An oceanographic institute surveys mid-ocean ridges, vents and the seabed under polar ice from its research ship. Towed instruments can't go under ice or keep close to steep ground. The institute needs an autonomous underwater vehicle with its own deck cradle, to map and photograph the bottom and sample the water on the way.

It must cruise, but also stop, rise and sink at standstill, and move sideways. It carries side-scan sonar, camera and flash, an inertial unit with Doppler log, a magnetometer, water probes, and sonars that look ahead and up at the ice. It is launched and recovered by the ship's crane with nobody in the water. A vehicle lost under way costs a season, so it must surface even when everything aboard is dead. Two technicians look after it at sea, with hand tools and the crane.

This is a premium product: reliability comes before price, but two vehicles a year can't carry much tooling. The maker builds marine equipment. It has machining, casting, plastics, composites, fabrication and electronics departments, and the usual subsea suppliers.

| Need | Target or limit |
|---|---|
| Volume | 2 a year |
| Working depth | 4500 m |
| Endurance | 30 h at 2 knots |
| Mean power at 2 knots, sensors included | 700 W |
| Main supply, to suit the institute's chargers | 111 V nominal |
| Mass in air | 1700 kg at most; 2100 kg with cradle |
| Stowed on its cradle | within 6.0 m long, 1.8 m wide, 2.4 m high (hangar and door) |
| Crane pick-up | one point, good for twice the vehicle's weight |
| Surfacing with no power at all | within 3 days |

## Design

### What depth and endurance ask for

At 4500 m the sea presses with 46 MPa, and I test at 1.25 times that, 57.5 MPa. Thirty hours at 700 W take 21 kWh. The vehicle must be heavy on the way down, neutral at work and light on the way up.

### A flooded hull with two dry tubes

One dry hull would be simplest to wire. But a titanium tube 700 mm across, with wall in the proportion this pressure asks of my housings, weighs about 630 kg per metre and displaces only 394 kg. It sinks, and three metres of it break the mass limit.

So the hull floods. Syntactic foam of 0.48 g/cm³ lifts 0.545 kg per litre; 1100 litres lift 600 kg. Its 28 painted blocks are float and skin in one.

The section is tall, 1255 by 700 mm, with foam high and batteries low to keep the vehicle upright. A round hull of equal section would be 1.01 m across. With the same gap to the propellers it would be 1.82 m wide overall, too wide for the door.

The electronics stay dry, in two Ti-6Al-4V tubes 290 mm outside and 480 mm long, with 30 mm walls. The weakest plain section lies under the clamps. There the hoop stress at test pressure is 2 × 57.5 × 143.5² / (143.5² − 115²) = 321 MPa, about 278 MPa combined, against a yield of 830. The mouths of the cap ports are worse, at an estimated 486 MPa, still to be tested.

### Four pods on two tilting shafts

Fixed stern propellers can't hold the vehicle at standstill. Separate vertical thrusters could, but they add motors and cut wells through the foam. I put a pod at each end of two cross shafts and tilt each shaft by ±90°. The same four motors then cruise, brake and lift, and two actuators serve all four pods.

At 5 N m each propeller should push about 140 N, so four lift 560 N. The vehicle is 255 N heavy with both drop weights on. Pods can't push sideways, so a fifth thruster sits in a tunnel in the bow.

The thrust line crosses the tilt axis, so thrust puts no torque on the tilt drive. The larger planes, turned broadside at two knots, take about 97 N each at 106 mm from the axis: 21 N m a pair. On deck the two pod motors, 3.5 kg each and 140 mm behind the axis, and the two planes, about 7 kg each and 80 mm behind it, ask for some 21 N m; the rest of the pods adds less than 10. The tilt motor gives 1.2 N m through a strain wave gear, 1.2 × 101 = 121 N m before losses, and I rate it at 80. At the 160 N m peak the key carries 8 kN on 20 × 3 mm, or 133 MPa.

The stainless shaft is 40 mm outside and 24 inside, so that the pods' leads run through it. A peak thrust of 280 N, 486 mm outside the bearing, bends it to 25 MPa, and to some 75 at the stop lever's holes, against a yield of 205. A crossed-roller bearing locates it endwise; the port end floats, because a welded frame isn't exact. There is no brake, so holding a tilt against load costs current.

### Motors in oil

A dry thruster with a 4 mm aluminium wall would see 46 × 40 / 4 = 460 MPa, far beyond 6061-T6. Filled with oil at sea pressure, that wall is enough. A sprung diaphragm in the nose keeps the oil slightly above the sea. The motor is rated at 5 N m and peaks at 10, where the propeller's 4 mm pin sees 53 MPa in shear. Two angular-contact bearings take the thrust.

The rudder is two flaps on one 16 mm stock. At two knots they need about 2 N m; the bought servo gives 15.

### Energy at sea pressure

The 111 V supply takes three 37 V modules in series. Two such packs of 100 Ah hold 22.2 kWh. A module measures 156 by 205 mm in section, 253 mm across its rounded corners, and would not enter a 230 mm housing bore. So the modules also stand in oil, in thin welded titanium cases, each with a 2 litre compensator.

### Coming home dead

Two 30 kg steel weights hang in canisters in the belly. With both on, the vehicle is 26 kg heavy; it drops one to work and the other to rise, 26 kg light. A flooded housing takes in at most 19 kg, so it still floats near the surface. At 4500 m the foam loses 2.4% of its volume, 27 kg of lift, and the denser sea returns about as much. Whether 7 kg remain isn't shown; that balance has to be worked out, and foam added if it fails.

Each weight hangs on a pin beside a necked coupler, so it goes in at any angle. At 0.4 kN of load and a friction of 0.3, both at the coupler and in its block, the pin needs 240 N, and some 310 once its tip has left the far side of the block; its actuator pulls 500 N. In series hangs a magnesium link that corrodes through in about two days. Laminate insulators keep it from other metal, which would change its life.

At the surface a burn bolt frees a sprung float, which draws out a messenger line. With it the crew haul in a 100 kN pendant already spliced to the lifting eye. With no power that bolt would stay locked, so a magnesium link like the weights' stands in series with it, in a flooded well in the float. The bolt's plastic head and a laminate nut insulate the link, which is renewed before each dive.

### Plate, foam and nylon at two a year

The frame is two titanium side plates, 10 mm thick and 190 mm apart, with welded cross plates. Stainless steel would weigh twice as much in water, and each extra kilogram costs 1.8 litres of foam. Laser cutting needs no tooling and puts the windows in at once; threads are drilled and tapped afterwards.

- **Foam blocks** are milled from slabs, so pocket corners have cutter radii. The foam shrinks by up to 0.8% at depth, nearly 6 mm between the furthest bolts of a block. Each hole therefore leaves 3 mm round its bolt, and rubber washers keep the block pressed on. The side-scan arrays bypass the foam on tubes from the frame.
- **Planes, fins, propellers and tunnel** are sintered in PA12. That saves moulds for shapes of which there are few alike, and nylon is nearly weightless in water.
- **Belly covers** are vacuum-formed in 5 mm ASA over simple forms.
- **Housings, pods and actuator cases** are turned, with seals and pilots on round faces.
- **The cradle** is welded from steel hollow section, with shaped nylon pads and four bought castors. On a flat deck a castor carries up to about 500 kg, but on an uneven one two of them can briefly take it all, up to 1000 kg each. So they have cast nylon wheels and are rated at 1000 kg, which leaves nothing spare: a higher rating is needed before release; polyurethane wheels of the same 150 mm carry 700, and taller ones would cost stowed height.

Motors, gears, bearings, connectors, cells and sensors are bought.

### Wires and oil

Power and signal trunks run from the housings to an oil-filled junction box at each end. Seven motor drivers sit in the drive housing. The pods' leads are oil-filled hoses, with a slack bight that follows the shaft to both stops. Compensators feed the boxes, and through them the tilt drives. Pulling one plug in the flank opens the battery contactors, the drive contactor and the backup pack's switch.

### Build and service

The frame is welded first. Sensors, junction boxes and the tilt drives go in, then the tunnel, rudder, weights, batteries and housings. Foam and covers close it; boom, flaps, planes and pods follow. A housing comes out sideways once the foam blocks beside it are off. The fore battery stands over a cradle saddle, so it only comes out with the vehicle hoisted. Charging through the flank makes that rare.

### Check against the brief

- **Volume, 2 a year:** suits processes with little tooling; not costed.
- **Depth:** the tubes hold by calculation; caps and seals are to be tested.
- **Endurance:** missed once the cells age. 22.2 kWh against 21 is only 6% spare, before cold and ageing. At 80% of capacity, where cells are usually replaced, 17.8 kWh last 25 h. To be tested.
- **700 W:** to be tested at sea.
- **111 V:** met, 3 × 37 V.
- **Mass:** met, about 1500 kg against 1700, and 1860 kg with cradle against 2100.
- **Stowed size:** met, 5195 by 1510 by 2173 mm over boom, bow rod, propellers and beacon, against 6000 by 1800 by 2400.
- **Lift:** met for strength, missed for a level lift. At 30 kN straight up the eye's thinnest section sees 23 MPa on average, and the posts and welds below it less. Bent as a free ring by a thin rope, its rim would peak at some 160. The eye stands ahead of the centre of gravity, so the vehicle hangs an estimated 10° stern down and needs a tag line; at 30 kN that lean brings the eye's shank to about 50 MPa, against a yield of 275.
- **Dead surfacing:** two days for the link against three; to be tested in cold water. The recovery float's own link takes the same two days; with the burn bolt alone the float would stay locked. If its link parts later than the weights' links, the crew must wait, since nobody may enter the water to hook the lifting eye; a float link that parts first has to be found. Under closed ice the vehicle stops at the ice, and how to find and free it there has to be agreed with the institute.
- **Standstill and sideways motion:** thrust to be tested, and whether the pods hold the heading against the bow thruster.
- **Nobody in the water:** recovery by the float's line is to be tried at sea; for launch, a crane hook tripped from the deck is still to be chosen.
- **Sensors:** met, every kind in the brief is drawn.
- **Service at sea:** missed for the fore battery, which can't be taken out safely without stands.

One more weak spot remains. Aluminium pods on a stainless shaft depend on zinc anodes being renewed, so the anodes' life has to be worked out and an interval set.

None of the following is in the model below yet, and all of it holds up the release:

1. Build stands that carry the hoisted vehicle by its frame, so that nobody takes out the fore battery under a hanging load. Where they grip the frame clear of that battery, and how they hold 1500 kg on a moving deck, has to be worked out. Until then the fore battery stays in at sea.
2. Move the lifting eye aft, over the weighed centre of gravity, and its posts with it. If that centre lies some 750 mm below the eye, 10° make 750 × tan 10° = 132 mm, and the aft post would stand in a compensator. So the probe shelf, the crown blocks and the pendant's way have to be laid out anew.
3. Fit denser modules of at least 120 Ah in the same size, since the cases are full, and renew them at 90% of capacity: if cold takes another tenth, 2 × 111 × 120 × 0.9 × 0.9 = 21.6 kWh remain. Cold may ask for more, so its toll must be measured and a supplier found for such modules; they add some 30 kg plus 30 / 0.545 = 55 litres of foam, another 26 kg, for which room has to be found. The castors' brief load then grows to some 1030 kg, so their rating must grow too.

design.py (build123d, millimetres) builds the pieces and their assembly, and ends with product, the parts list, where each made piece names the folder of its shop programs. Part 1 of 5:

FILE: design.py
"""X runs forward from the stern, starboard is -y, the deck is z = 0."""
import math
from bisect import bisect
from collections import defaultdict
from functools import cache
from itertools import accumulate

from build123d import *


STARBOARD, PORT = -1, 1
SIDES = {STARBOARD: "starboard", PORT: "port"}

# ---------------------------------------------------------------- hull
HULL = [  # x, half beam, keel, top, height of the widest line, fullness above and below it
    (15, 74, 797, 1158, 1075, 2.5, 1.7),
    (150, 111, 756, 1218, 1060, 2.6, 2.1),
    (300, 148, 713, 1280, 1045, 2.7, 2.5),
    (570, 208, 638, 1386, 1030, 2.9, 3.0),
    (900, 270, 568, 1500, 1020, 3.1, 3.4),
    (1280, 320, 498, 1612, 1020, 3.3, 3.7),
    (1560, 341, 458, 1676, 1020, 3.4, 3.9),
    (1900, 350, 440, 1695, 1020, 3.5, 4.0),
    (2350, 350, 440, 1695, 1020, 3.5, 4.0),
    (2650, 346, 446, 1682, 1020, 3.4, 3.9),
    (2900, 326, 490, 1630, 1010, 3.1, 3.7),
    (3100, 288, 552, 1540, 990, 2.9, 3.4),
    (3250, 236, 606, 1440, 965, 2.7, 3.1),
    (3370, 176, 645, 1290, 935, 2.5, 2.8),
    (3450, 112, 725, 1130, 915, 2.3, 2.5),
    (3488, 56, 815, 1010, 910, 2.1, 2.2),
    (3500, 14, 886, 934, 910, 2.0, 2.0),
]
STERN, BOW, KEEL, TOP = HULL[0][0], HULL[-1][0], 440, 1695
AXIS_Z = 1010  # both tilt axes
SEAM = 1  # each block stands back from a seam by this much
X_TAIL, X_QUARTER, X_SHOULDER, X_WAIST, X_MID, X_PROBE, X_HOOK, X_FORE, X_NOSE = 670, 955, 1210, 1365, 1575, 1975, 1990, 2400, 2722  # upright seams
Z_BILGE, Z_BELLY, Z_BROW, Z_SHOULDER, Z_CROWN = 552, 705, 1188, 1245, 1365  # level seams
LOW, HIGH, AHEAD = KEEL - 50, TOP + 50, BOW + 50  # beyond the skin
COVER_WALL = 5

# ---------------------------------------------------------------- frame
PLATE, SHELF = 10, 6  # titanium
FRAME_IN, STERN_IN = 95, 18  # half the room between the frame plates, and between the stern plates
FRAME_OUT, STERN_OUT = FRAME_IN + PLATE, STERN_IN + PLATE
AFT_BULKHEAD, FORE_BULKHEAD = 672, 3280
FRAME_FOOT, FRAME_HEAD = 575, 1590
TONGUE_X, TONGUE_HALF = 358, 110
FRAME_BACK = [(3290, 700), (3290, 1260), (3200, 1390), (3060, 1500), (2890, FRAME_HEAD), (1480, FRAME_HEAD), (1210, 1522), (AFT_BULKHEAD, 1364)]
FRAME_BELLY = [(AFT_BULKHEAD, 690), (1040, FRAME_FOOT), (2840, FRAME_FOOT)]
FRAME_WINDOWS = [(700, 1040, 905, 1135), (700, 1040, 800, 865), (1170, 1816, 985, 1285), (2126, 2770, 985, 1285), (1110, 1730, 810, 950), (2150, 2770, 810, 950),
                 (1380, 1800, 1330, 1505), (2140, 2790, 1370, 1510), (1850, 2090, 810, 940), (2795, 3045, 1195, 1340),
                 (1130, 1285, 615, 735), (1335, 1465, 615, 735), (2490, 2620, 615, 735), (700, 1080, 1200, 1280), (2780, 2960, 650, 795), (2830, 2990, 1375, 1490),
                 (2910, 3030, 1120, 1178)]  # x0, x1, z0, z1
STERN_PLATE = [(13, 1035), (50, 1010), (50, 865), (235, 765), (520, 690), (AFT_BULKHEAD, 690), (AFT_BULKHEAD, 1364), (540, 1345), (120, 1175), (13, 1135)]
ROOM_GAP, CUTTER_R = 7, 10  # between frame and foam; corners of the foam's pockets
COVER_LEGS = {"stern": (720, 880), "aft": (1170, 1300), "waist": (1420, 1520), "keel": (1660, 2350), "fore": (2470, 2930, 3250)}
LEG_WIDTH = 30
CABLE_RAILS, CABLE_RAIL_Z, CABLE_RAIL_W = (1120, 1395, 1942, 2500, 2700), 1297, 60
BONDS = {"control": (1840, STARBOARD), "drive": (2100, PORT)}  # where each housing's earth strap meets the frame
POSTS, POST_FOOT = (1885, 2085), 1340  # the two cross plates that carry the lifting hook
HOOK_T, HOOK_EYE, HOOK_R, HOOK_BORE, HOOK_ROUND = 20, (2000, 1768), 65, 62, 6
HOOK_CLAMPS = [(HOOK_EYE[0], z) for z in (1420, 1540)]  # holes by which it is screwed to the mill's table
SHELVES = {  # x0, x1, underside
    "Log shelf": (682, 1060, 900), "Modem shelf": (682, 880, 1350), "Transponder shelf": (1270, 1400, 1490), "Probe shelf": (1380, 1800, 1325),
    "Oil shelf": (2140, 2790, 1365), "Deck": (2095, 2925, 1560), "Box shelf": (2830, 3030, 1190), "Camera shelf": (2980, FORE_BULKHEAD, 800),
}

# ---------------------------------------------------------------- foam blocks, each on both sides
BOLT_ROW_LOW, BOLT_ROW_HIGH, BOLT_ROW_CROWN = 773, 1297, 1535
BLOCKS = {  # x0, x1, z0, z1, the half breadth of its back, its bolts (x, z)
    "Upper tail": (STERN - SEAM, X_TAIL, AXIS_Z, HIGH, SEAM, [(75, 1093), (295, 1211), (545, 1319)]),
    "Lower tail": (STERN - SEAM, X_TAIL, LOW, AXIS_Z, SEAM, [(80, 892), (321, 766), (545, 862)]),
    "Quarter": (X_TAIL, X_QUARTER, Z_BELLY, Z_SHOULDER, FRAME_OUT, [(800, 1170), (800, BOLT_ROW_LOW)]),
    "Aft flank": (X_QUARTER, X_MID, Z_BELLY, Z_CROWN, FRAME_OUT, [(1075, 1170), *[(x, BOLT_ROW_HIGH) for x in (1345, 1476)], *[(x, BOLT_ROW_LOW) for x in (1075, 1366, 1497)]]),
    "Mid flank": (X_MID, X_PROBE, Z_BELLY, Z_CROWN, FRAME_OUT, [*[(x, BOLT_ROW_HIGH) for x in (1699, 1895)], *[(x, BOLT_ROW_LOW) for x in (1722, 1921)]]),
    "Probe flank": (X_PROBE, X_FORE, Z_BELLY, Z_CROWN, FRAME_OUT, [*[(x, BOLT_ROW_HIGH) for x in (2029, 2232)], *[(x, BOLT_ROW_LOW) for x in (2056, 2254)]]),
    "Fore flank": (X_FORE, X_NOSE, Z_BELLY, Z_CROWN, FRAME_OUT, [(2470, 1338), (2601, 1338), (2499, BOLT_ROW_LOW), (2633, BOLT_ROW_LOW)]),
    "Bilge": (X_MID, X_FORE, Z_BILGE, Z_BELLY, FRAME_OUT, []),
    "Nose": (X_NOSE, AHEAD, Z_BELLY, Z_BROW, SEAM, [(2885, 1157), (3195, 1157), (2885, 835), (3195, 835)]),
    "Nape": (X_TAIL, X_QUARTER, Z_SHOULDER, HIGH, SEAM, [(798, 1315)]),
    "Shoulder": (X_QUARTER, X_SHOULDER, Z_SHOULDER, HIGH, SEAM, [(1053, 1371)]),
    "Aft crown": (X_SHOULDER, X_HOOK, Z_CROWN, HIGH, SEAM, [(1287, 1437), (1440, 1520), (1824, BOLT_ROW_CROWN)]),
    "Fore crown": (X_HOOK, X_NOSE, Z_CROWN, HIGH, SEAM, [(x, BOLT_ROW_CROWN) for x in (2040, 2257, 2436, 2600)]),
    "Brow": (X_NOSE, AHEAD, Z_BROW, HIGH, SEAM, [(2856, BOLT_ROW_CROWN), (3060, 1330)]),
}
FLOOD_HOLES, FLOOD_D, TAIL_VENT = {"Aft flank": 1272, "Fore flank": 2428}, 38, (40, 90, 1115, 1131)  # the holes lie in the high row of bolts
FOAM_BOLTS = (35, 60, 100, 140, 180, 220)  # lengths, M10
# At 4500 m the foam shrinks by up to 0.8%: 1.6 under the longest bolt, 5.7 between the furthest two. Each hole leaves 3 all round its bolt
WASHER_D, WASHER_T, RECESS_D, BOLT_HOLE, BOLT_BITE = 30, 2.5, 36, 16, 9.5
BILGE_BOLTS, BILGE_BOLT, BILGE_WASHER, BILGE_RECESS, BILGE_HOLE = [(x, z) for x in (1620, 2360) for z in (590, 624)], 200, 22, 28, 14  # M8
SOFT_WASHERS, SOFT_T, SOFT_FITTED = {10: 28, 8: 22}, 10, 7  # rubber under each bolt, by thread: an M10 presses with 1.3 kN on deck, and still with 0.5 kN at depth
TRIM, TRIM_AT, TRIM_SCREW = (220, 70, 30), [(1400, 650), (2555, 650)], 90  # lead, behind the belly covers on both sides; each place takes none, one or two
ARRAY_X, ARRAY_Z, ARRAY_BACK, ARRAY_T = (1730, 2396), (678, 736), 300, 38  # side-scan sonar
ARRAY_BOLTS, ARRAY_LEAD, ARRAY_BOLT = [(1793, 720), (2333, 720)], (2085, 722), 220
SPACER_D, SPACER_BORE, SPACER_WAY, ARRAY_GAP = 22, 11, 32, 1  # each array is clamped to the frame through two tubes, and stands clear of the foam
SCOOP_DEPTH = 334  # half breadth of the shallow run-outs ahead of and behind the flank sensors
CTD_WINDOW, CTD_AT, PLUG_AT, INLET_AT, CTD_D = (X_PROBE - 30, 2135, 965, 1100), (2075, 1025), (2005, 1075), (2005, 990), 80

# ---------------------------------------------------------------- thruster: z runs forward from the tilt axis, x toward the hull
POD_Y, POD_R, STATOR_R, SPIGOT_R = 600, 40, 36, 36.5
NOSE_TIP, SHORT_NOSE_TIP, HEAD_FRONT, TUBE_FRONT, TUBE_BACK, CONE_FRONT, CONE_BACK, HUB_BACK, TIP_BACK = 175, 132, 58, -35, -250, -256, -320, -362, -385
SPIGOT_LENGTH, CONE_TIP_R, HUB_TIP_R = 22, 24, 17
PROP_Z, PROP_R, BOW_PROP_R, BLADES, PROP_PITCH = -343, 155, 81, 3, 240
BLADE = [(0, 36, 15), (0.2, 46, 12.5), (0.4, 62, 9.5), (0.6, 74, 7), (0.8, 70, 5), (0.93, 50, 3.5), (1, 16, 2)]  # part of the span, chord, thickness
HEAD_BACK, CARRIER_FRONT = TUBE_FRONT - SPIGOT_LENGTH, TUBE_BACK + SPIGOT_LENGTH
STATOR_Z, STATOR_LENGTH, STATOR_BORE, AIR_GAP, ROTOR_BAR = -215, 140, 42, 0.8, 18
ROTOR_Z, ROTOR_LENGTH, HALL_Z, HALL_T, HALL_TAB = STATOR_Z + 5, 142, STATOR_Z + STATOR_LENGTH, 5, 4  # the magnets run on under the Hall ring, which a tab clocks to the stator
RELIEF, RELIEF_LENGTH, RELIEF_RAMP = 0.6, 10.5, 2.5  # a seal bore is wider at its screws, so that the O-ring passes their holes unsqueezed
BEARING_7002, BEARING_6001, BEARING_6810 = (15, 32, 9), (12, 28, 8), (50, 65, 7)  # bore, outside, width
THRUST_SEAT = CONE_FRONT + 5  # aft face of the two angular-contact bearings
SEAL_FLOOR, SEAL_D, PROP_SHOULDER, PROP_PIN_Z, SHAFT_END = -290, 28, -330, -326, -360
TUBE_SCREW_Z, TUBE_RING_Z = (TUBE_FRONT - 7, TUBE_BACK + 7), (TUBE_FRONT - 17, TUBE_BACK + 17)
CONE_SPIGOT_R, CONE_SCREW_R, NOSE_SCREW_Z = 34, 26, 50
CONE_RING_Z, CONE_GROOVE_DEPTH = CONE_FRONT + 1.9, 1.5  # a shallow groove, for the acetal shrinks from its bore in the cold and at depth
DIAPHRAGM_SEAT, DIAPHRAGM_R, OIL_R, PLUNGER_Z, NOSE_FLOOR, STEM_R = 41, 33, 25, 66, 100, 5
# The plunger's stroke holds 55 ml, and a pod's oil shrinks by 11 ml at 4500 m. At the chamber's floor the stem is still 8 in its guide, and the spring still presses
CHAMBER_FLOOR, STEM_TOP, STEM_THREAD = 33, 140, (5, 10)
SHAFT_CLIP, SHAFT_GROOVE = (18.7, 1), (14.3, 1.1)  # DIN 471 15 x 1, behind the thrust bearings: diameter and width
FILL_VALVE, FILL_RECESS = (8, 6, 13, 6), 14  # thread, its length, the head's diameter and height; the same valve on every oil-filled case
BLEED_SCREW, BLEED_RECESS, CONE_BLEED_SEAT = (5, 8, 9.5, 2.75), 11, (34, SEAL_FLOOR + 10)  # likewise; its radius and z in the output cone
SOCKET_FLOOR, POD_SCREW_X, POD_SCREW_SEAT, PASSAGE_X, FILL_Z, POD_CONNECTOR_LENGTH = 8, 22, 26, -22, 20, 62
SLIP, PRESS, GRIP = 0.03, 0.01, 0.045  # on the radius: the play of a spigot or a glued seat; the grip of a pin, and of a face seal or a plastic bush
JOURNAL, SEAT = 0.005, 0.005  # on the radius: a bearing is tight on its shaft (k5) and slides in its housing (H6)
OVERSIZE, WASHER_OVERSIZE = 0.3, 0.16  # of a lip seal (ISO 6194) and of a thrust washer, over the bore that holds it
SQUEEZED, WAVE_T = 0.8, 1  # what is left of a flat seal's thickness; the fitted height of the wave spring behind a floating bearing

# ---------------------------------------------------------------- planes, and the tilt drives: z runs to port from the middle
TILTS = {"fore": 2895, "aft": 465}
PLANES = {"fore": [(362, 135, -412, 94), (POD_Y - 29, 105, -125, 52)], "aft": [(237, 135, -440, 90), (POD_Y - 29, 105, -205, 52)]}  # half breadth, leading and trailing edge, thickness
PLANE_SCREW_Y, PLANE_SCREW_SEAT = 380, 28
TILT_RANGE, TILT_OVERRUN, TILT_RATIO = 90, 5, 100
TILT_D, TILT_BORE, TILT_HALF = 40, 24, POD_Y - SOCKET_FLOOR
TILT_HOLE, BLOCK_R, BLOCK_T, BLOCK_SCREW_R, BLOCK_FACE, BLOCK_HUB_R, BLOCK_HUB, LINER_R = 160, 100, 8, 91, -101, 32, -91, 24
MOUNT_R, MOUNT_ANGLES = 50, (26, 154, 206, 334)  # the actuator's screws to starboard, the stops to port
CASE_R, GEAR_CASE_R, MOTOR_R, MOTOR_BORE_R = 71, 77, 56, 38
COVER_JOINT, COVER_END, MOTOR_Z, WEB_Z, GEAR_FACE, GEAR_CASE_Z, GEAR_CASE_END = -74, -67, -54, -30, -14, -33, 48
CASE_SCREW_R, SPLINE_SCREW_R, CASE_SCREW_Z, CASE_RING_Z, CASE_PORT_Z, ENCODER_PORT_Z = 64, 50, -27, -19, -61, 32
SPLINE_R, SPLINE_OUT_R, WAVE_BORE_R, HUB_Z, HUB_DISC, HUB_END, HUB_R = 40, 55, 24, 14, 24, 34, 30
OUTPUT_BEARING, SPLINE_PILOT, CASE_RELIEF_Z = (120, 136, 8), 3, CASE_SCREW_Z + 3.2  # crossed rollers on the hub's rim hold the two splines concentric
HUB_JOURNAL_D = OUTPUT_BEARING[0] + 0.025  # ground to m5
# That bearing alone locates the shaft endwise; the lever is 3.2 from the port liner, which takes up the welded frame's +-2
CLAMP_RING, RETAINER, RETAINER_GROOVE, BEARING_MOUTH = (124, 2, 86), (139.9, 1.5, 129), (140, 1.6), 10  # on its inner and behind its outer ring: diameter, width, bore
DOG_SCREW, DOG_POINT, DOG_Z, DOG_DEPTH = (6, 12), (4, 3), 29, 2.8  # ISO 4028: two pin the hub to the shaft
TILT_SEAL, COLLAR_SCREW = (40, 52, 7), (26.5, 8)
SHAFT_ANODE, SHAFT_ANODE_Z, SHAFT_LEAD_IN = (66, 40), 136, (1.5, 4)
KEY = (12, 8, 20)  # DIN 6885 B: it bears over its whole length
LEAD_WINDOW_Z, LEAD_WINDOW_D, LEVER_Z, LEVER_T, LEVER_REACH, BUFFER = 59, 20, 70, 15, 60, (20, 28)
SHAFT_WAY, BEARING_WAY, BEARING_WAY_DEPTH = 76, 216, 124  # in the foam

# ---------------------------------------------------------------- bow tunnel
TUNNEL, TUNNEL_BORE, TUNNEL_D, TUNNEL_FLANGE, TUNNEL_SCREW_R, TUNNEL_HEAD_Y, TUNNEL_LEAD_Y = (3150, 1035), 170, 180, 220, 101, 136, 66
SLEEVE_R, SLEEVE_Y, VANE_T, VANE_LENGTH = 48, (-45, 122), 14, 70
STRUT_D, STRUT_Z, STRUT_ANGLE, STRUT_SEAT, BOW_NOTCH = 22, -26, 60, 53, 36  # two screws through struts hold the thruster by its head

# ---------------------------------------------------------------- fins and rudder
FIN_FOILS = {"upper": [(1200, 620, 100, 56), (1682, 490, 93, 44)], "lower": [(428, 507, 115, 44), (760, 600, 108, 54)]}  # z, leading edge, trailing edge, thickness
FIN_SPLIT, FLAP_FRONT, FIN_CAP_Z, FLAP_GAP = 305, 300, 1516, 16
FIN_ROOTS = {"upper": ((100, 1203), (600, 1401)), "lower": ((100, 765), (600, 627))}  # straight lines just clear of the skin
TANG_X, TANG_END = (360, 520), {"upper": 1190, "lower": 805}
TANG_BOLTS = {"upper": [(390, 1225), (480, 1225)], "lower": [(390, 770), (480, 770)]}
CAP_SCREWS, HEEL_SCREWS, HEEL_T, INSERTS = (350, 440), (335, 385), 4, {6: 12, 8: 20}
STOCK_X, STOCK_D, STOCK_Z, STOCK_LEAD_IN, RUDDER_RANGE = 235, 16, (424, 1540), 1.5, 30
STOCK_PINS, STOCK_PIN, STOCK_PIN_HOLE = (500, 650, 1330, 1460), (6, 28), 5.98
BUSH_SHELVES, BUSH_D, SERVO_WINDOW, SERVO_SCREW, SERVO_PIN = (790, 1190), 22, (185, 285, 860, 995), 35, 975

# ---------------------------------------------------------------- boom
BOOM_Z, BOOM_R, BOOM_TIP = 1085, 95, -1345
BOOM_BOLTS, BOOM_BOLT_Z, BOOM_BOLT_SEAT, BOOM_RECESS, BOOM_HOLE = (-1270, -1022, -821, -573, -372, -173), 57, 46, 20, 7
BOOM_WASHER, BOOM_WASHER_T = 18, 1.6  # ISO 7093
BOOM_EYE, BOOM_EYE_R, BOOM_EYE_BORE, LUG_T, LUG_X = (-65, 1226), 58, 68, 12, (-116, -22)
CONE_X, CONE_R, CONE_LENGTH, SKID_X, SKID_Z = -81, 35, 115, (-173, -42), 965
CORE_D, CORE_WALL, ROOT_FACE, ROOT_FLANGE_R, ROOT_FLANGE_T, ROOT_SOCKET_R, ROOT_LENGTH, ROOT_SCREW_R = 70, 5, 3, 65, 12, 41, 122, 54
CORE_END = BOOM_TIP + 40

# ---------------------------------------------------------------- batteries, housings and boxes
BATTERIES, BATTERY_L, BATTERY_W, BATTERY_H, BATTERY_WALL, BATTERY_END, RIM_T, RIM_W = (1420, 2460), 700, 184, 383, 6, 12, 15, 12
MODULE, MODULE_X, MONITOR, MONITOR_Z, BATTERY_FILL_X = (205, 156, 372), (-230, -22, 186), (40, 120, 110), 190, 297
LID_PORT_X, LID_PORTS = 318, {"Battery valve": -55, "Trunk connector": 0, "Hose fitting": 55}  # in the lid: gas collects there, and nothing stands out beside the pack
RAIL_W, RAIL_SCREW_Y, GASKET, LID_T = 40, 50, 2, 8
HOUSINGS, HOUSING_Z = {"control": 1470, "drive": 2470}, 1135
# At 57.5 MPa of test pressure the tube carries 278 MPa (von Mises) and the mouths of the caps' ports 486, against Ti-6Al-4V's yield of 830; at 4500 m, four fifths of that
HOUSING_R, HOUSING_BORE_R, HOUSING_HALF, SEAL_BORE_R, CAP_T, BLIND_T, CAP_SPIGOT, CAP_SCREW_R = 145, 115, 240, 116, 50, 40, 22, 131  # as long as the lathe takes
CAP_RINGS, CAP_BITE, CLAMP_Z, CLAMP_SEAT_R, CAP_BOND_AT = (6, 14), 20, 170, HOUSING_R - 1.5, (-88, 30)  # the screws still hold when both rings have left the bore
CAP_PORTS = {  # half breadth and height of each port from its housing's axis
    "control": {"fore signal": (-52, 58), "link": (0, 58), "aft signal": (52, 58),
                "Methane probe": (-80, -16), "Depth sensor": (-40, -16), "Burn bolt": (0, -16), "Housing valve": (40, -16), "Redox probe": (80, -16),
                "starboard array": (-60, -52), "ascent": (-20, -52), "descent": (20, -52), "port array": (60, -52), "CTD probe": (0, -86)},
    "drive": {"fore power": (-52, 58), "link": (0, 58), "aft power": (52, 58), "Deck plug": (0, -20), "battery 2": (-66, -52), "battery 1": (66, -52),
              "Sounder": (-88, -10), "Housing valve": (-48, -12), "Beacon": (48, -12), "Antenna": (88, -10)},
}
PORTED_CAPS = {"control": "Connector cap", "drive": "Drive cap"}
CLAMPS, CLAMP_T, CLAMP_SCREW, CLAMP_EAR, CLAMP_BACK = [x + way * CLAMP_Z for x in HOUSINGS.values() for way in (-1, 1)], 20, HOUSING_R + 22, 128, HOUSING_R + 20
CLAMP_BOLT, CLAMP_WASHER = 35, 20  # M8; the washer spreads its load on the acetal
RACK_W, RACK_L, RACK_T, RACK_FLANGE, RACK_SCREWS, RACK_SCREW_Y, STANDOFF = 220, 410, 3, 30, (-80, 0, 80), 19, 14  # 4 between the screw heads and the capacitors under a driver
RACK_FOOT_T, EARTH_STUD = 12, (60, 395)
BOARD, BOARD_T, BOARD_HOLES = (100, 70), 1.6, [(x, y) for x in (-45, 45) for y in (-30, 30)]
BOARD_PLUGS, RACK_WAYS = {"supply": (0, -29), "bus": (39, -21.5), "motor": (0, 29), "sensor": (32, 29), "main": (-14, -29), "loop": (-28, -30), "depth": (42, 10)}, {"drive": [(0, 45, 40)], "control": [(0, 45, 40), (0, 295, 20)]}
RACK_BOARDS = {"drive": [(x, y) for y in (110, 190, 270, 350) for x in (53, -53)][:7], "control": [(0, 110)]}  # across the rack, and down it from the cap
RACK_UNITS = {  # rack, place, size, grams, what it is
    "Contactor": ("drive", (53, 110), (70, 60, 65), 450, "DC contactor 200 V 100 A, coil 24 V"),
    "Fuse block": ("drive", (-53, 110), (70, 60, 32), 150, "split-bus fuse block 250 V DC, seven 15 A and two 5 A fuses, varistor, and a charging input with 15 A fuse and blocking diode"),
    "Insulation monitor": ("drive", (0, 393), (60, 20, 40), 60, "insulation monitor for an unearthed 150 V DC bus, 12 V, isolated CAN"),
    "Converter 24 V": ("drive", (0, 230), (150, 90, 35), 700, "isolated converter 111 V to 24 V 400 W"),
    "Converter 12 V": ("drive", (0, 340), (110, 70, 25), 350, "isolated converter 111 V to 12 V 100 W"),
    "Branch fuses": ("drive", (-82, 340), (50, 90, 30), 120, "fuse module with self-resetting electronic fuses, six ways for 24 V and two for 12 V, 1 to 15 A"),
    "Drive leak probe": ("drive", (0, 290), (50, 14, 104), 40, "leak probe on a stalk, 5 V"),
    "Computer": ("control", (-47, 130), (90, 96, 64), 700, "PC/104 control computer 12 V 20 W"),
    "Logger": ("control", (47, 130), (90, 96, 64), 700, "PC/104 payload logger 12 V 20 W"),
    "Network switch": ("control", (0, 240), (130, 80, 30), 300, "Ethernet switch 8 ports 12 V 5 W"),
    "Side-scan transceiver": ("control", (-81, 192), (50, 108, 40), 350, "two-channel side-scan transceiver 150 kHz, 24 V 40 W, Ethernet"),
    "Leak probe": ("control", (0, 390), (50, 14, 104), 40, "leak probe on a stalk, 5 V"),
    "Backup pack": ("control", (0, 345), (150, 70, 60), 1500, "NiMH backup pack 24 V 4 Ah with 10 A fuse and thermistor"),
    "Pack charger": ("control", (0, 189), (90, 50, 25), 120, "step-up NiMH charger for 20 cells, 24 V in, 0.4 A, with thermistor input and blocking diode"),
    "Distributor 24 V": ("control", (-62, 295), (80, 90, 35), 220, "power distributor 24 V 15 A, twelve outputs with electronic fuses of 1 to 5 A, switched and read over CAN"),
    "Distributor 12 V": ("control", (62, 295), (80, 90, 35), 220, "power distributor 12 V 8 A, twelve outputs with electronic fuses of 0.5 to 3 A, switched and read over CAN"),
}
ON_RACK_TOP = "Side-scan transceiver", "Pack charger", "Distributor 24 V", "Distributor 12 V"  # the other units hang under the sheet
BOXES = {"aft": ("Log shelf", 860), "fore": ("Box shelf", 2930)}
BOX, BOX_WALL, BOX_FLOOR, BOX_FEET = (170, 176, 114), 15, 14, [(-40, 80), (40, -80)]
BOX_FILL_Z = 20
BOX_PORTS = [(-54, 34), (-18, 34), (18, 34), (54, 34), (-36, 90), (36, 90)]  # in each end wall: across, and up
STRIP, STRIP_X, STRIP_SCREW = (30, 112, 36), (-44, 0, 44), 62  # 72 ways: the fore box lands 61 cores, the aft one 56
BOX_LEADS = {  # port by port, at its aft end and then at its fore end
    "aft": ["Tilt motor", "Magnetometer", "Servo", "port", "Encoder", "starboard", "Doppler log", "Modem", "oil", "Transponder", "signal", "power"],
    "fore": ["Tilt motor", "Encoder", "starboard", "port", "signal", "power", "Flash", "Camera", "Obstacle sonar", "Bow thruster", "oil", "Ice sonar"],
}
HOSE_LEADS = "oil", "Tilt motor", *SIDES.values()  # the motors' wires run in oil-filled hoses, which have no plug at the box and so pass the shaft's window
TRUNK_LEADS = "power", "signal", "link", "battery", "Deck plug"  # these take the large shell
CONNECTOR_LENGTH, PORT_THREAD, TRUNK_CONNECTOR_LENGTH, TRUNK_THREAD, TRUNK_M, TRUNK_TAILS = 26, 12, 46, 15, 24, 16

# ---------------------------------------------------------------- weight releases: z as in the vehicle
RELEASE_NAMES = "descent", "ascent"
RELEASES, RELEASE_SKEW, RELEASE_SHELF = (1856, 2024), 25, (1775, 2105, 690)
CANISTER_R, CANISTER_FOOT, CANISTER_SCREW_R, WEIGHT_R, WEIGHT_Z, WEIGHT_SHOULDER = 82.5, 450, 77, 75, 452, 574
WEIGHT_BOLT_SEAT, FAIRING_SCREW, COUPLER_Z, PIN_Z, PIN_D, PIN_SPAN, PIN_TRAVEL = 464, 45, (690, 738), 724, 8, (-12, 60), 22
COUPLER_R, COUPLER_NECK_R, LINK_R, LINK_LENGTH, LINK_STUD = 10, 4, 8, 40, 15
INSULATOR_LENGTH, INSULATOR_THREAD, INSULATOR_WELL = 50, 17, 545  # one above the corroding link and one below it, so that it touches no other metal
LINK_Z = COUPLER_Z[0] - INSULATOR_LENGTH - LINK_LENGTH
COUPLER_NECK = PIN_Z - PIN_D / 2 - 2, PIN_Z + PIN_D / 2 + 0.05
PIN_Y = COUPLER_NECK_R + PIN_D / 2 + 0.1  # the pin lies beside the coupler's neck, so the weight hangs at any angle
WEIGHT_NECK_R, WEIGHT_TOP = 70, 686  # 30 kg of steel, which is 255 N under water
SPRING_SEAT, RELEASE_SPRING = 600, (32, 3)  # outside diameter, wire
PIN_BLOCK_R, PIN_BLOCK_H, PIN_BLOCK_SCREW, PULLER_X, PULLER_SCREWS = 28, 42, 19, (74, 160), [(85, -25), (150, -25)]

# ---------------------------------------------------------------- sensors and fittings
OIL = {"Battery floor": 9.4, "Junction box": 1.7, "Motor housing": 0.14, "Motor tube": 0.11}  # litres in each battery and junction box, and round each tilt and thruster motor
# A junction box and its tilt drive hold 2.3 l, which shrink by 0.12 l; bled, they keep under 0.05 l of air. Their compensator is filled to 0.56 l
COMPENSATOR = 130, 130, 3000, "#d8d8d0 plastic", "spring oil compensator 0.8 l, 0.5 bar, with bleed screw and level rod"
# A pack's oil and cells shrink by 1.05 l from a warm deck to 4500 m; its compensator is filled to 1.4 l, and takes 0.6 l more when they warm up
BATTERY_COMPENSATOR = 180, 135, 4800, "#d8d8d0 plastic", "spring oil compensator 2 l, 0.4 bar, with bleed screw and level rod"
UNITS = {  # its shelf, x, diameter, length (minus: it hangs), grams, finish, what it is
    "Modem": ("Modem shelf", 780, 110, 155, 6000, "light grey paint", "acoustic modem 24 V 60 W, 6000 m"),
    "Transponder": ("Transponder shelf", 1333, 92, 241, 4500, "#4a4648 rubber", "acoustic positioning transponder 24 V, 6000 m"),
    "Beacon": ("Deck", 2523, 48, 526, 1800, "black plastic", "strobe and radio beacon with its own reserve cells and pressure switch, 6000 m"),
    "Antenna": ("Deck", 2572, 42, 414, 900, "black plastic", "satellite and GNSS antenna with its own reserve cells, 6000 m"),
    "Sounder": ("Deck", 2860, 90, 153, 2800, "#30383c rubber", "upward ice sounder 24 V 10 W, 6000 m"),
    "Doppler log": ("Log shelf", 965, 170, -350, 32000, "titanium", "inertial unit with Doppler log 24 V 30 W, titanium, 6000 m"),
    "Camera": ("Camera shelf", 3050, 110, -262, 8500, "black plastic", "still camera 24 V 10 W, 6000 m"),
    "Flash": ("Camera shelf", 3180, 110, -218, 6000, "black plastic", "camera flash 24 V 40 W, 6000 m"),
    "Methane probe": ("Probe shelf", 1450, 100, 165, 4000, "titanium", "dissolved methane probe with flow head and pump outlet, 24 V 5 W, 6000 m"),
    "Redox probe": ("Probe shelf", 1540, 64, 160, 1500, "black plastic", "turbidity and redox probe with flow cell, 12 V 1 W, 6000 m"),
    "Sample pump": ("Probe shelf", 1610, 56, 160, 700, "titanium", "sea water sample pump 24 V 4 W, 3 l/min, 6000 m"),
    "Aft compensator": ("Probe shelf", 1715, *COMPENSATOR),
    "Aft battery compensator": ("Oil shelf", 2240, *BATTERY_COMPENSATOR),
    "Fore battery compensator": ("Oil shelf", 2430, *BATTERY_COMPENSATOR),
    "Fore compensator": ("Oil shelf", 2700, *COMPENSATOR),
    "Anode": ("Oil shelf", 2577, 90, 30, 1300, "zinc", "zinc anode 90 x 30"),
}
UNIT_SCREW, UNIT_LEAD, LEAD_SLOT = 0.32, 22, 10  # two screws at this part of its diameter from the middle; the hole that its lead's 18 mm plug passes
SLIM_UNITS = "Beacon", "Antenna"  # these share one such hole, at the middle of a slot
MODEM_HEAD, MODEM_BAND, BEACON_LENS = 115, (118, 14), 81
GUARDS = {"Modem": (95, 10, 1645), "Sounder": (63, 8, 1738)}  # radius of the ring, rods, height of the ring
GUARD_T, GUARD_W, GUARD_THREAD = 5, 15, 14
MAST_RODS, MAST_ROD_D, MAST_YOKE_Z, MAST_YOKE_X = (2610, 2683), 16, 2034, (2470, 2697)
FLOAT_X, FLOAT_R, CAN_R, CAN_BORE_R, CAN_FLOOR, CAN_SCREW, FLOAT_FOOT, FLOAT_LID = 2400, 85, 80, 74, 15, 55, 1630, 1698
FLOAT_SEAT, BURN_Z, LINE_D, LINE_X, KNOT_D, KNOT_SEAT = 1676, 1603, 4, 50, 12, 1676
FLOAT_WELL, FLOAT_NUT = 24, 32  # diameters: the well round the float's corroding link, and the nut on top of it
PENDANT_D, PENDANT_Z, PENDANT_RISER, PENDANT_THROAT, CAN_SLOT = 10, (1612, 1682), FLOAT_X - 112, (2130, 1704), 12  # it leaves the can low, and lies in the crown's middle seam
ROOF_HOLES = {"Nape": [(780, 196)], "Aft crown": [(1333, 98)], "Fore crown": [(FLOAT_X, 174)], "Brow": [(2860, 132)]}  # x, diameter
MAST_SLOT = (2496, 2700, 27)
SONAR, SONAR_SCREW = (186, 96, 204), 50  # wide, high, long
SONARS = {"Obstacle sonar": ((FORE_BULKHEAD + PLATE, 910), 0), "Ice sonar": ((3116, 1283), 46)}  # middle of its back, elevation
TOW_D, TOW_BORE, TOW_END = 30, 21, 3420

# ---------------------------------------------------------------- cradle
BEAM, BEAM_Z, BEAM_X, CRADLE_HALF = (100, 150), 195, (690, 3780), 440
BEAM_WALL, CROSS_WALL, POST_WALL, BRACKET_T = 8, 5, 4, 12
EDGE_BREAK, BEAM_HOLE_D, HOLE_BREAK = 0.5, 50, 1  # cut edges that the crew's hands and the slings meet are broken
BEAM_TOP, BEAM_Y, CROSS_W = BEAM_Z + BEAM[1], CRADLE_HALF - BEAM[0] / 2, 150
CROSS_BEAMS, BEAM_HOLES = (765, 2710, 3705), (778, 3011)
SADDLES = {"aft": (CROSS_BEAMS[0], 555, 675), "fore": (CROSS_BEAMS[1], 415, 590)}  # x, the pad's seat and top
SADDLE_L, SADDLE_Y, SADDLE_SIDE_TOP, PAD_SCREWS = CROSS_W + 2 * PLATE, (60, 330), 555, [(-45, 130), (45, 130), (0, 300)]
GUSSET = 50, 175  # out from each saddle's side, and high
CASTORS = [(985, STARBOARD, 180), (985, PORT, -10), (3010, STARBOARD, 200), (3010, PORT, 235)]  # x, side, the way it trails
WHEEL_R, WHEEL_W, TRAIL, CASTOR_PLATE, CASTOR_HOLES = 75, 50, 48, (140, 110, 6), (105, 80)
BRACKET, BRACKET_SCREWS, BRACKET_SCREW_Z = (150, 120, 70), (-52, -18, 18, 52), 228  # long, wide, high
SLING_EYES, LASHING_EYE = (1011, 3531), 2927
POST_X, POST_W, POST_TOP, GUIDE_X, ROD_D, ROD_X = 3730, 60, Z_BROW - 30, (3660, 3825), 20, (3340, 3850)
ROD_SCREW_X, ROD_SCREW = GUIDE_X[1] - 30, 25


# ---------------------------------------------------------------- shared features
ON_BASE, FROM_TOP, CORNER = (Align.CENTER, Align.CENTER, Align.MIN), (Align.CENTER, Align.CENTER, Align.MAX), (Align.MIN,) * 3
UP, DOWN, FORE, AFT = (0, 0, 1), (0, 0, -1), (1, 0, 0), (-1, 0, 0)
CLEAR = {3: 3.4, 4: 4.5, 5: 5.5, 6: 6.6, 8: 9, 10: 11}
PITCH = {3: 0.5, 4: 0.7, 5: 0.8, 6: 1, 8: 1.25, 10: 1.5, 12: 1.75, TRUNK_M: 1.5}
CAP_HEAD = {3: 5.5, 4: 7, 5: 8.5, 6: 10, 8: 13, 10: 16}
KEY_SIZE = {3: 2.5, 4: 3, 5: 4, 6: 5, 8: 6, 10: 8}
BUTTON_HEAD = {8: (14, 4.4)}  # ISO 7380: diameter and height
COUNTERBORE = {4: 8, 5: 10, 6: 11, 8: 15, 10: 18}
GROOVE = {2: (2.65, 1.6), 3: (4, 2.4)}  # O-ring cord: width and depth of its groove


def polar(r, angle):
    return r * math.cos(math.radians(angle)), r * math.sin(math.radians(angle))


def aim(point, way=UP):
    """A place whose z points along way."""
    return Location(Plane(origin=tuple(point), z_dir=tuple(way)))


def circle_of(r, z, count, start=0, way=UP):
    return [aim((*polar(r, start + 360 * k / count), z), way) for k in range(count)]


def spokes(r, z, count, start=0):
    return [aim((*polar(r, a), z), (*polar(1, a), 0)) for a in (start + 360 * k / count for k in range(count))]


def row_of(points, z, way=UP):
    return [aim((x, y, z), way) for x, y in points]


def holes(places, d, depth, lead=0):
    """Holes that go down from each place; lead starts them above it, on a slanted or round face."""
    with Locations(*[p * Pos(0, 0, lead) for p in places]):
        Cylinder(d / 2, depth + lead, align=FROM_TOP, mode=Mode.SUBTRACT)


def countersunk(places, m, depth, free_form=False):
    """Holes for ISO 10642 screws; a lofted face takes a spline tool."""
    rim, r, lead = 1.12 * m, CLEAR[m] / 2, 5 if free_form else 3
    tool = Solid.revolve(profile((0, lead), (rim + lead, lead), (r, r - rim), (r, -depth), (0, -depth)).face(), 360, Axis.Z)
    with Locations(*places):
        add(tool.transform_geometry(Matrix()) if free_form else tool, mode=Mode.SUBTRACT)


def counterbored(places, m, depth, lead):
    """Holes for ISO 4762 screws whose heads bear at each place."""
    holes(places, CLEAR[m], depth)
    holes(places, COUNTERBORE[m], 0, lead)


def corners(points):
    """An outline's points; a third number breaks that corner by so much."""
    out = []
    for k, (u, v, *edge) in enumerate(points):
        for near in (points[k - 1], points[(k + 1) % len(points)]) if edge else ():
            part = edge[0] / math.hypot(near[0] - u, near[1] - v)
            out.append((u + (near[0] - u) * part, v + (near[1] - v) * part))
        out += [] if edge else [(u, v)]
    area = sum(a[0] * b[1] - a[1] * b[0] for a, b in zip(out, out[1:] + out[:1]))
    return out if area > 0 else out[::-1]


def outline(points, radius=0, grow=0):
    with BuildSketch(mode=Mode.PRIVATE) as sketch:
        Polygon(*corners(points), align=None)
        if grow:
            offset(amount=grow, kind=Kind.INTERSECTION)
        if radius:
            fillet(sketch.vertices(), radius)
    return sketch.sketch


def profile(*points):
    """The half section (r, z) of a turned piece."""
    return Plane.XZ * outline(points)


def window(x0, x1, y0, y1, radius=CUTTER_R):
    return outline([(x0, y0), (x1, y0), (x1, y1), (x0, y1)], radius)


def disc(x, y, d):
    return Sketch([Face(Wire.make_circle(d / 2, Plane(origin=(x, y, 0))))])


def groove(r, z, cord, depth=None):
    """The section of an O-ring groove in a spigot of radius r."""
    width, depth = GROOVE[cord][0], depth or GROOVE[cord][1]
    return profile((r - depth, z - width / 2), (r + 1, z - width / 2), (r + 1, z + width / 2), (r - depth, z + width / 2))


def foil(plane, front, back, thick, edge=3):
    """A symmetric NACA section from its nose at x = front to a blunt edge at x = back."""
    half = lambda u: 5 * thick * (0.2969 * u ** 0.5 - 0.126 * u - 0.3516 * u ** 2 + 0.2843 * u ** 3 - 0.1036 * u ** 4) + u * edge / 2
    stations = [(1 - math.cos(math.pi * k / 10)) / 2 for k in range(11)]
    points = [plane.from_local_coords((front + (back - front) * u, way * half(u))) for way, us in ((1, stations[::-1]), (-1, stations[1:])) for u in us]
    return Face(Wire([Edge.make_spline(points), Edge.make_line(points[-1], points[0])]))


def flank(side, y=0):
    """The plane at half breadth y on that side, for sketches in (x, z)."""
    return Plane.XZ.offset(-side * y)


def beside(points, side, y):
    """Places at (x, z) and half breadth y that face outboard."""
    return [aim((x, side * y, z), (0, side, 0)) for x, z in points]

# ---------------------------------------------------------------- the skin
@cache
def hull_curves():
    """The run along the hull's outline at each row, and each row's rates of change, which never overshoot."""
    steps = [math.hypot(b[0] - a[0], max(abs(v - u) for u, v in zip(a[1:4], b[1:4]))) for a, b in zip(HULL, HULL[1:])]
    rates = [[(v - u) / h for u, v in zip(a, b)] for a, b, h in zip(HULL, HULL[1:], steps)]
    slopes = [rates[0], *([2 * p * q / (p + q) if p * q > 0 else 0 for p, q in zip(a, b)] for a, b in zip(rates, rates[1:])), rates[-1]]
    return [0, *accumulate(steps)], slopes


def hull_row(s):
    """The row at a run s from the stern."""
    run, slopes = hull_curves()
    k = min(max(bisect(run, s) - 1, 0), len(HULL) - 2)
    h = run[k + 1] - run[k]
    t = (s - run[k]) / h
    return [(1 + 2 * t) * (1 - t) ** 2 * a + t * (1 - t) ** 2 * h * p + t * t * (3 - 2 * t) * b + t * t * (t - 1) * h * q
            for a, b, p, q in zip(HULL[k], HULL[k + 1], slopes[k], slopes[k + 1])]


def hull_point(s, angle):
    """A point of the starboard skin; the angle runs from -90 at the keel to 90 at the top."""
    x, half, keel, top, mid, above, below = hull_row(s)
    n, high = (above, top - mid) if angle > 0 else (below, mid - keel)
    c, e = abs(math.cos(math.radians(angle))), math.sin(math.radians(angle))
    r = (c ** n + abs(e) ** n) ** (-1 / n)
    return Vector(x, -half * r * c, mid + high * r * e)


def hull_section(s, wall):
    """The starboard half of the section at run s, a wall inside the skin."""
    points = []
    for angle in range(-90, 91, 9):
        p = hull_point(s, angle)
        round_it = (hull_point(s, angle + 0.1) - hull_point(s, angle - 0.1)).normalized() if abs(angle) < 90 else Vector(0, angle / 90, 0)
        inward, along = Vector(0, round_it.Z, -round_it.Y), hull_point(s + 1, angle) - hull_point(s - 1, angle)
        points.append(p + inward * wall * math.hypot(1, along.dot(inward) / along.X))
    rate = (points[1] - points[0]).length, (points[-1] - points[-2]).length
    side = Edge.make_spline(points, [Vector(0, -rate[0], 0), Vector(0, rate[1], 0)], parameters=list(range(len(points))), scale=False)
    return Wire([side, Edge.make_line(points[-1], points[0])])


@cache
def hull_half(wall=0):
    """The starboard half of the hull as one solid; with a wall, the room inside it."""
    length, count = hull_curves()[0][-1], 36
    return Solid.make_loft([hull_section(length * k / count, wall) for k in range(count + 1 - bool(wall))])


@cache
def hull_whole(wall=0):
    return hull_half(wall).fuse(hull_half(wall).mirror(Plane.XZ))


@cache
def half_breadth(x, z):
    return -min(p.Y for p, _ in hull_half().find_intersection_points(Axis((x, -500, z), (0, 1, 0))))


@cache
def belly(x, y, wall):
    """The point of the belly, a wall inside the skin, under (x, half breadth y), and the normal there."""
    return min(hull_half(wall).find_intersection_points(Axis((x, -y, 0), UP)), key=lambda hit: hit[0].Z)


def cover_screw(x, y, lift=0):
    """The place where a cover's screw enters the frame's leg at x, or lift further out."""
    point, normal = belly(x, FRAME_OUT, COVER_WALL)
    way = Vector(normal.X, 0, normal.Z).normalized() * -math.copysign(1, normal.Z)
    return aim(Vector(x, y, point.Z) + way * lift, way)


def cover_screws(name):
    return [cover_screw(x, side * (FRAME_IN + PLATE / 2), COVER_WALL) for x in COVER_LEGS[name] for side in SIDES]


def foam_bolts(name):
    """Each bolt of a block: x, z, its length, and the half breadth at which its washer lies."""
    plate = STERN_OUT if "tail" in name else FRAME_OUT
    seat = lambda length: plate + length - WASHER_T - BOLT_BITE
    lengths = [max(n for n in FOAM_BOLTS if seat(n) < half_breadth(x, z) - 18) for x, z in BLOCKS[name][5]]
    return [(x, z, n, seat(n)) for (x, z), n in zip(BLOCKS[name][5], lengths)]


def block_drillings(name):
    """x, z, the hole, its recess, and the half breadth of the recess's floor."""
    out = [(x, z, BOLT_HOLE, RECESS_D, seat - SOFT_FITTED) for x, z, _, seat in foam_bolts(name)]
    if name == "Bilge":
        out += [(x, z, BILGE_HOLE, BILGE_RECESS, FRAME_OUT + BILGE_BOLT - BOLT_BITE - WASHER_T - SOFT_FITTED) for x, z in BILGE_BOLTS]
    if name == "Probe flank":
        out.append((*ARRAY_LEAD, UNIT_LEAD, 0, ARRAY_BACK - ARRAY_GAP))
    return out


def sonar_way(name):
    (x, z), angle = SONARS[name]
    return Pos(x, z) * Rot(0, 0, angle) * window(-30, SONAR[2] + 80, -SONAR[1] / 2 - 2, SONAR[1] / 2 + 2)


def back_pockets(name):
    """What is cut from a block's back: a sketch in (x, z), and the half breadth that it reaches"""
    room = (outline([(AFT_BULKHEAD - 60, 600), (FRAME_BACK[0][0], 600), *FRAME_BACK[1:], (AFT_BULKHEAD - 60, FRAME_BACK[-1][1])], CUTTER_R + 2, ROOM_GAP), FRAME_OUT)
    relief = lambda at, d: (disc(*at, d), BEARING_WAY_DEPTH)
    tow = (window(FORE_BULKHEAD - 20, AHEAD, Z_BROW - TOW_D / 2 - 1, Z_BROW + TOW_D / 2 + 1), TOW_D / 2 + 1)
    hook = (window(HOOK_EYE[0] - HOOK_R - 5, HOOK_EYE[0] + HOOK_R + 5, FRAME_HEAD - 30, HIGH), HOOK_T / 2 + 1)
    low, high = (z - CUTTER_R for z in PENDANT_Z)
    pendant = [(window(PENDANT_THROAT[0] - 10, FLOAT_X - 40, high, HIGH), PENDANT_D / 2), (window(PENDANT_RISER - 25, FLOAT_X - 40, low - 30, HIGH), PENDANT_D / 2)]
    bays = [(window(x - 300, x + 300, HOUSING_Z - 110, HOUSING_Z + 110), HOUSING_R + 3) for x in HOUSINGS.values()]
    bays += [(window(x - 15, x + 15, HOUSING_Z - 195, HOUSING_Z + 195), CLAMP_BACK + 5) for x in CLAMPS]
    rails = [(window(x - RAIL_W, x + RAIL_W, LOW, FRAME_FOOT + 5), FRAME_OUT + 6) for x in rail_stations()[1:3]]
    stern = [(x + 40 * (x == AFT_BULKHEAD) - 30 * (x < STERN), z) for x, z in STERN_PLATE]
    tail = [(window(STOCK_X - 11, STOCK_X + 11, LOW, HIGH), STOCK_D / 2 + 2), (window(TANG_X[0] - 2, TANG_X[1] + 2, LOW, HIGH), STERN_IN + 1),
            (outline(stern, CUTTER_R + 2, ROOM_GAP), STERN_OUT), (window(SERVO_WINDOW[0] - 8, SERVO_WINDOW[1] + 8, SERVO_WINDOW[2] - 8, AXIS_Z + 30), 56),
            (window(TONGUE_X - ROOM_GAP, X_TAIL + 30, AXIS_Z - TONGUE_HALF - ROOM_GAP, AXIS_Z + TONGUE_HALF + ROOM_GAP), FRAME_OUT), relief((TILTS["aft"], AXIS_Z), BEARING_WAY)]
    return {"Upper tail": tail[:3] + tail[4:], "Lower tail": tail, "Aft flank": bays, "Mid flank": bays, "Probe flank": bays, "Fore flank": bays, "Bilge": rails,
            "Nape": [room], "Shoulder": [room], "Aft crown": [hook, room], "Fore crown": [*pendant, hook, room],
            "Nose": [tow, (sonar_way("Obstacle sonar"), FRAME_IN), room, relief((TILTS["fore"], AXIS_Z), BEARING_WAY), relief(TUNNEL, TUNNEL_FLANGE + 8), bays[1]],
            "Brow": [tow, (sonar_way("Ice sonar"), FRAME_IN), room, bays[1]]}.get(name, [])


def face_pockets(name, side):
    """What is cut from outboard: a sketch in (x, z), and the half breadth of its floor; 0 goes right through."""
    array = [(window(X_MID + 15, ARRAY_X[0] + 30, ARRAY_Z[0], Z_BELLY), SCOOP_DEPTH - 8)] * (name == "Bilge")
    array += [(window(ARRAY_X[0] - 12, X_FORE + 30, ARRAY_Z[0] - 2, ARRAY_Z[1] + 2), ARRAY_BACK - ARRAY_GAP)]
    spacers = [(window(x - SPACER_WAY / 2, x + SPACER_WAY / 2, Z_BELLY - 30, z + SPACER_WAY / 2), 0) for x, z in ARRAY_BOLTS if BLOCKS[name][0] < x < BLOCKS[name][1]]
    probe = [(window(CTD_WINDOW[1] - 30, X_FORE - 12, CTD_WINDOW[2], CTD_WINDOW[2] + 50), SCOOP_DEPTH + 4),
             (window(CTD_WINDOW[1] - 30, CTD_WINDOW[1] + 55, CTD_WINDOW[2], CTD_WINDOW[2] + 50), 290), (window(*CTD_WINDOW), 0)] * (side == STARBOARD)
    shaft = lambda end: (disc(TILTS[end], AXIS_Z, SHAFT_WAY), 0)
    flood = [(disc(x, BOLT_ROW_HIGH, FLOOD_D), 0) for block, x in FLOOD_HOLES.items() if block == name]
    return {"Upper tail": [shaft("aft"), (window(*TAIL_VENT, 7.5), STERN_OUT - 1)], "Lower tail": [shaft("aft")], "Nose": [shaft("fore"), (disc(*TUNNEL, TUNNEL_D + 3), 0)], "Bilge": array,
            "Mid flank": array + spacers, "Probe flank": array + spacers + probe, "Fore flank": [(window(X_FORE - 30, X_FORE + 125, Z_BELLY - 30, ARRAY_Z[1] + 2), SCOOP_DEPTH), *flood],
            "Shoulder": [(Pos(X_SHOULDER, Z_SHOULDER) * Rot(0, 0, 45) * window(-30, 30, -30, 5), 0)],  # its corner is broken to fit the notch in the flank
            "Aft flank": [(window(X_QUARTER - 30, X_SHOULDER + SEAM, Z_SHOULDER - SEAM, Z_CROWN + 30), 0), *flood]}.get(name, [])


def roof_holes(name):
    """Openings for the fittings on the back: sketches in (x, y)."""
    return [disc(x, 0, d) for x, d in ROOF_HOLES.get(name, [])] + [window(*MAST_SLOT[:2], -MAST_SLOT[2], MAST_SLOT[2]) for _ in range(name == "Fore crown")]

def block_outline(name):
    """Its side view, less the seams."""
    x0, x1, z0, z1, *_ = BLOCKS[name]
    return window(x0 + SEAM * (1 + (x0 < STERN)), x1 - SEAM, z0 + SEAM, z1 - SEAM, 0)


@cache
def make_block(name, side):
    """A painted block: float and skin in one."""
    _, _, z0, _, back, _ = BLOCKS[name]
    if side == PORT and name != "Probe flank":  # only that one differs from side to side
        return mirror(make_block(name, STARBOARD), Plane.XZ)
    with BuildPart() as block:
        extrude(flank(STARBOARD, back) * block_outline(name), 400 - back, dir=(0, -1, 0))
        for sketch, depth in back_pockets(name):
            extrude(Plane.XZ * sketch, depth, dir=(0, -1, 0), mode=Mode.SUBTRACT)
        for sketch, floor in face_pockets(name, side):
            extrude(flank(STARBOARD, floor) * sketch, 400, dir=(0, -1, 0), mode=Mode.SUBTRACT)
        for sketch in roof_holes(name):
            extrude(Plane.XY.offset(z0) * sketch, HIGH, dir=UP, mode=Mode.SUBTRACT)
        for x, z, d, recess, seat in block_drillings(name):
            holes(beside([(x, z)], STARBOARD, seat), d, seat)
            if recess:
                holes(beside([(x, z)], STARBOARD, seat), recess, 0, 200)
        add(hull_half(), mode=Mode.INTERSECT)
        if side == PORT:
            mirror(about=Plane.XZ, mode=Mode.REPLACE)
    return block.part


COVERS = {"stern": (X_TAIL, X_QUARTER, Z_BELLY), "aft": (X_QUARTER, X_WAIST, Z_BELLY), "waist": (X_WAIST, X_MID, Z_BELLY), "keel": (X_MID, X_FORE, Z_BILGE),
          "fore": (X_FORE, AHEAD, Z_BELLY)}  # x0, x1, rim


def cover_openings(name):
    """x and diameter of each opening in a belly cover; the log's lies across a seam."""
    openings = [(UNITS[n][1], UNITS[n][2] + 8) for n in ("Doppler log", "Camera", "Flash")] + [(x, 2 * WEIGHT_R + 6) for x in RELEASES]
    return [(x, d) for x, d in openings if COVERS[name][0] - d / 2 < x < COVERS[name][1] + d / 2]


def make_cover(name):
    x0, x1, rim = COVERS[name]
    with BuildPart() as cover:
        with Locations((x0 + SEAM, -400, LOW)):
            Box(x1 - x0 - 2 * SEAM, 800, rim - SEAM - LOW, align=CORNER)
        add(hull_whole(), mode=Mode.INTERSECT)
        add(hull_whole(COVER_WALL), mode=Mode.SUBTRACT)
        for x, d in cover_openings(name):
            holes([aim((x, 0, rim - 30))], d, rim)
        countersunk(cover_screws(name), 5, 2 * COVER_WALL, free_form=True)
    return cover.part


# ---------------------------------------------------------------- frame: welded titanium plate
def plate(sketch, thick, tapped=(), plain=()):
    """A flat piece with its holes, each (x, y, diameter)."""
    with BuildPart(mode=Mode.PRIVATE) as flat:
        extrude(sketch, thick, dir=UP)
        for d in sorted({h[2] for h in (*tapped, *plain)}):
            holes(row_of([h[:2] for h in (*tapped, *plain) if h[2] == d], thick), d, thick)
    return flat.part


def dressed_plate(sketch, thick=PLATE):
    """A flat piece that is handled and is too large for the tumbler: its cut edges are broken on both faces."""
    with BuildPart(mode=Mode.PRIVATE) as flat:
        extrude(sketch, thick, dir=UP)
        chamfer(flat.faces().filter_by(Plane.XY).edges(), EDGE_BREAK)
    return flat.part


def around(at, r, count, d, start=0):
    return [(at[0] + u, at[1] + v, d) for u, v in (polar(r, start + 360 * k / count) for k in range(count))]


def rail_stations():
    return [x + way * (BATTERY_L - RAIL_W) / 2 for x in BATTERIES for way in (-1, 1)]


def frame_taps():
    taps = [(x, z, 10) for name, row in BLOCKS.items() if "tail" not in name for x, z in row[5]] + [(x, z, 10) for x, z in ARRAY_BOLTS]
    taps += [(x, z, 8) for x, z in BILGE_BOLTS] + [(x, HOUSING_Z + way * CLAMP_SCREW, 8) for x in CLAMPS for way in (-1, 1)] + [(*PLUG_AT, TRUNK_M), (*INLET_AT, 12)]
    taps += [(x, HOUSING_Z, 6) for x, _ in BONDS.values()] + [(x + way * TRIM_SCREW, z, 8) for x, z in TRIM_AT for way in (-1, 1)]
    return taps + [h for x in TILTS.values() for h in around((x, AXIS_Z), BLOCK_SCREW_R, 6, 8)] + around(TUNNEL, TUNNEL_SCREW_R, 3, 6, 30)


def make_frame_plate():
    """Lies flat: its x and y are the vehicle's x and z."""
    tongue = [(AFT_BULKHEAD, AXIS_Z + TONGUE_HALF), (TONGUE_X, AXIS_Z + TONGUE_HALF, 40), (TONGUE_X, AXIS_Z - TONGUE_HALF, 40), (AFT_BULKHEAD, AXIS_Z - TONGUE_HALF)]
    flat = Plane.XZ.location.inverse()
    legs = [flat * cover_screw(x, -PLATE / 2) for row in COVER_LEGS.values() for x in row]
    ways = [(x, AXIS_Z, TILT_HOLE) for x in TILTS.values()] + [(*TUNNEL, TUNNEL_D + 2), (*CTD_AT, UNIT_LEAD), (*ARRAY_LEAD, UNIT_LEAD)]
    with BuildPart() as frame:
        with BuildSketch():
            add(outline(FRAME_BELLY + FRAME_BACK + tongue))
            for leg in legs:
                way = (leg * Pos(0, 0, 1)).position - leg.position
                ends = [leg.position - way * 0.1 + Vector(way.Y, -way.X) * (k * LEG_WIDTH / 2) for k in (-1, 1)]
                add(outline([(p.X, p.Y) for p in ends] + [(p.X, Z_BELLY) for p in ends[::-1]]))
            for x0, x1, z0, z1 in FRAME_WINDOWS:
                add(window(x0, x1, z0, z1, 12), mode=Mode.SUBTRACT)
        extrude(amount=PLATE)
        drilled = frame_taps() + ways + around(CTD_AT, UNIT_SCREW * CTD_D, 2, CLEAR[6])
        for d in sorted({h[2] for h in drilled}):
            holes(row_of([h[:2] for h in drilled if h[2] == d], PLATE), d, PLATE)
        holes(legs, 5, 14, 1)
        holes([aim((x, FRAME_FOOT, PLATE / 2), (0, -1, 0)) for x in rail_stations()], 6, 14)
    return frame.part


def make_stern_plate(side):
    """Lies flat like the frame plate. The fins' screws are countersunk in the starboard plate and tapped in the other."""
    tang = [p for row in TANG_BOLTS.values() for p in row]
    reliefs = [disc(ROOT_FACE + PLATE, BOOM_Z + way * ROOT_SCREW_R, 28) for way in (1, -1)]  # keep the weld off the boom's threads
    with BuildPart() as stern:
        add(plate(outline(STERN_PLATE) - window(*SERVO_WINDOW, 5) - window(575, 650, 900, 1250) - window(TILTS["aft"] + 70, 590, AXIS_Z - 20, AXIS_Z + 20, 0) - reliefs, PLATE,
                  [(x, z, 10) for name in ("Upper tail", "Lower tail") for x, z in BLOCKS[name][5]], [(TILTS["aft"], AXIS_Z, TILT_HOLE + 6)]))
        if side == STARBOARD:
            countersunk(row_of(tang, PLATE), 8, PLATE)
        else:
            holes(row_of(tang, PLATE), 8, PLATE)
    return stern.part


def make_aft_bulkhead():
    """Lies flat: its x and y are the vehicle's y and z, as for all cross plates."""
    ways = [window(y - 22, y + 22, 925, 1105) for y in (-62, 62)] + [window(-12, 12, 925, 1105, 8)]
    return plate(window(-FRAME_IN, FRAME_IN, FRAME_BELLY[0][1], FRAME_BACK[-1][1], 0) - ways, PLATE)


def make_fore_bulkhead():
    z = SONARS["Obstacle sonar"][0][1]
    return plate(window(-FRAME_IN, FRAME_IN, FRAME_BACK[0][1], FRAME_BACK[1][1], 0) - window(-60, 60, 990, 1130), PLATE, plain=[*around((0, z), SONAR_SCREW, 2, CLEAR[6]), (0, z, UNIT_LEAD)])


def make_hook_post():
    return plate(window(-FRAME_IN, FRAME_IN, POST_FOOT, FRAME_HEAD, 0), PLATE, plain=[(y, POST_FOOT + 110, 40) for y in (-55, 55)])


def hook_outline():
    (x, z), x0, x1 = HOOK_EYE, POSTS[0] + PLATE, POSTS[1]
    with BuildSketch(mode=Mode.PRIVATE) as flat:
        add(outline([(x0, POST_FOOT + 40), (x1, POST_FOOT + 40), (x1, FRAME_HEAD - 40), (x + 45, FRAME_HEAD), (x + 45, z), (x - 45, z), (x - 45, FRAME_HEAD), (x0, FRAME_HEAD - 40)]))
        add(disc(x, z, 2 * HOOK_R))
        add(outline([(x, z + HOOK_R), (x - 118, z + HOOK_R), (x - 50, z - 30)], 14))
        add(disc(x - 68, z + 43, 24), mode=Mode.SUBTRACT)
    return flat.sketch


def make_hook():
    """The single lifting point: an eye, rounded for the recovery pendant, with a horn for a tag line."""
    with BuildPart() as hook:
        add(dressed_plate(hook_outline(), HOOK_T))
        holes(row_of([HOOK_EYE], HOOK_T), HOOK_BORE, HOOK_T)
        fillet(hook.edges().filter_by(GeomType.CIRCLE).filter_by(lambda edge: abs(2 * edge.radius - HOOK_BORE) < 0.01), HOOK_ROUND)
        holes(row_of(HOOK_CLAMPS, HOOK_T), CLEAR[6], HOOK_T)
    return hook.part


def guard_rods(name):
    """About the middle of the ring."""
    return [polar(GUARDS[name][0] - GUARD_W / 2, angle) for angle in range(45, 360, 90)]
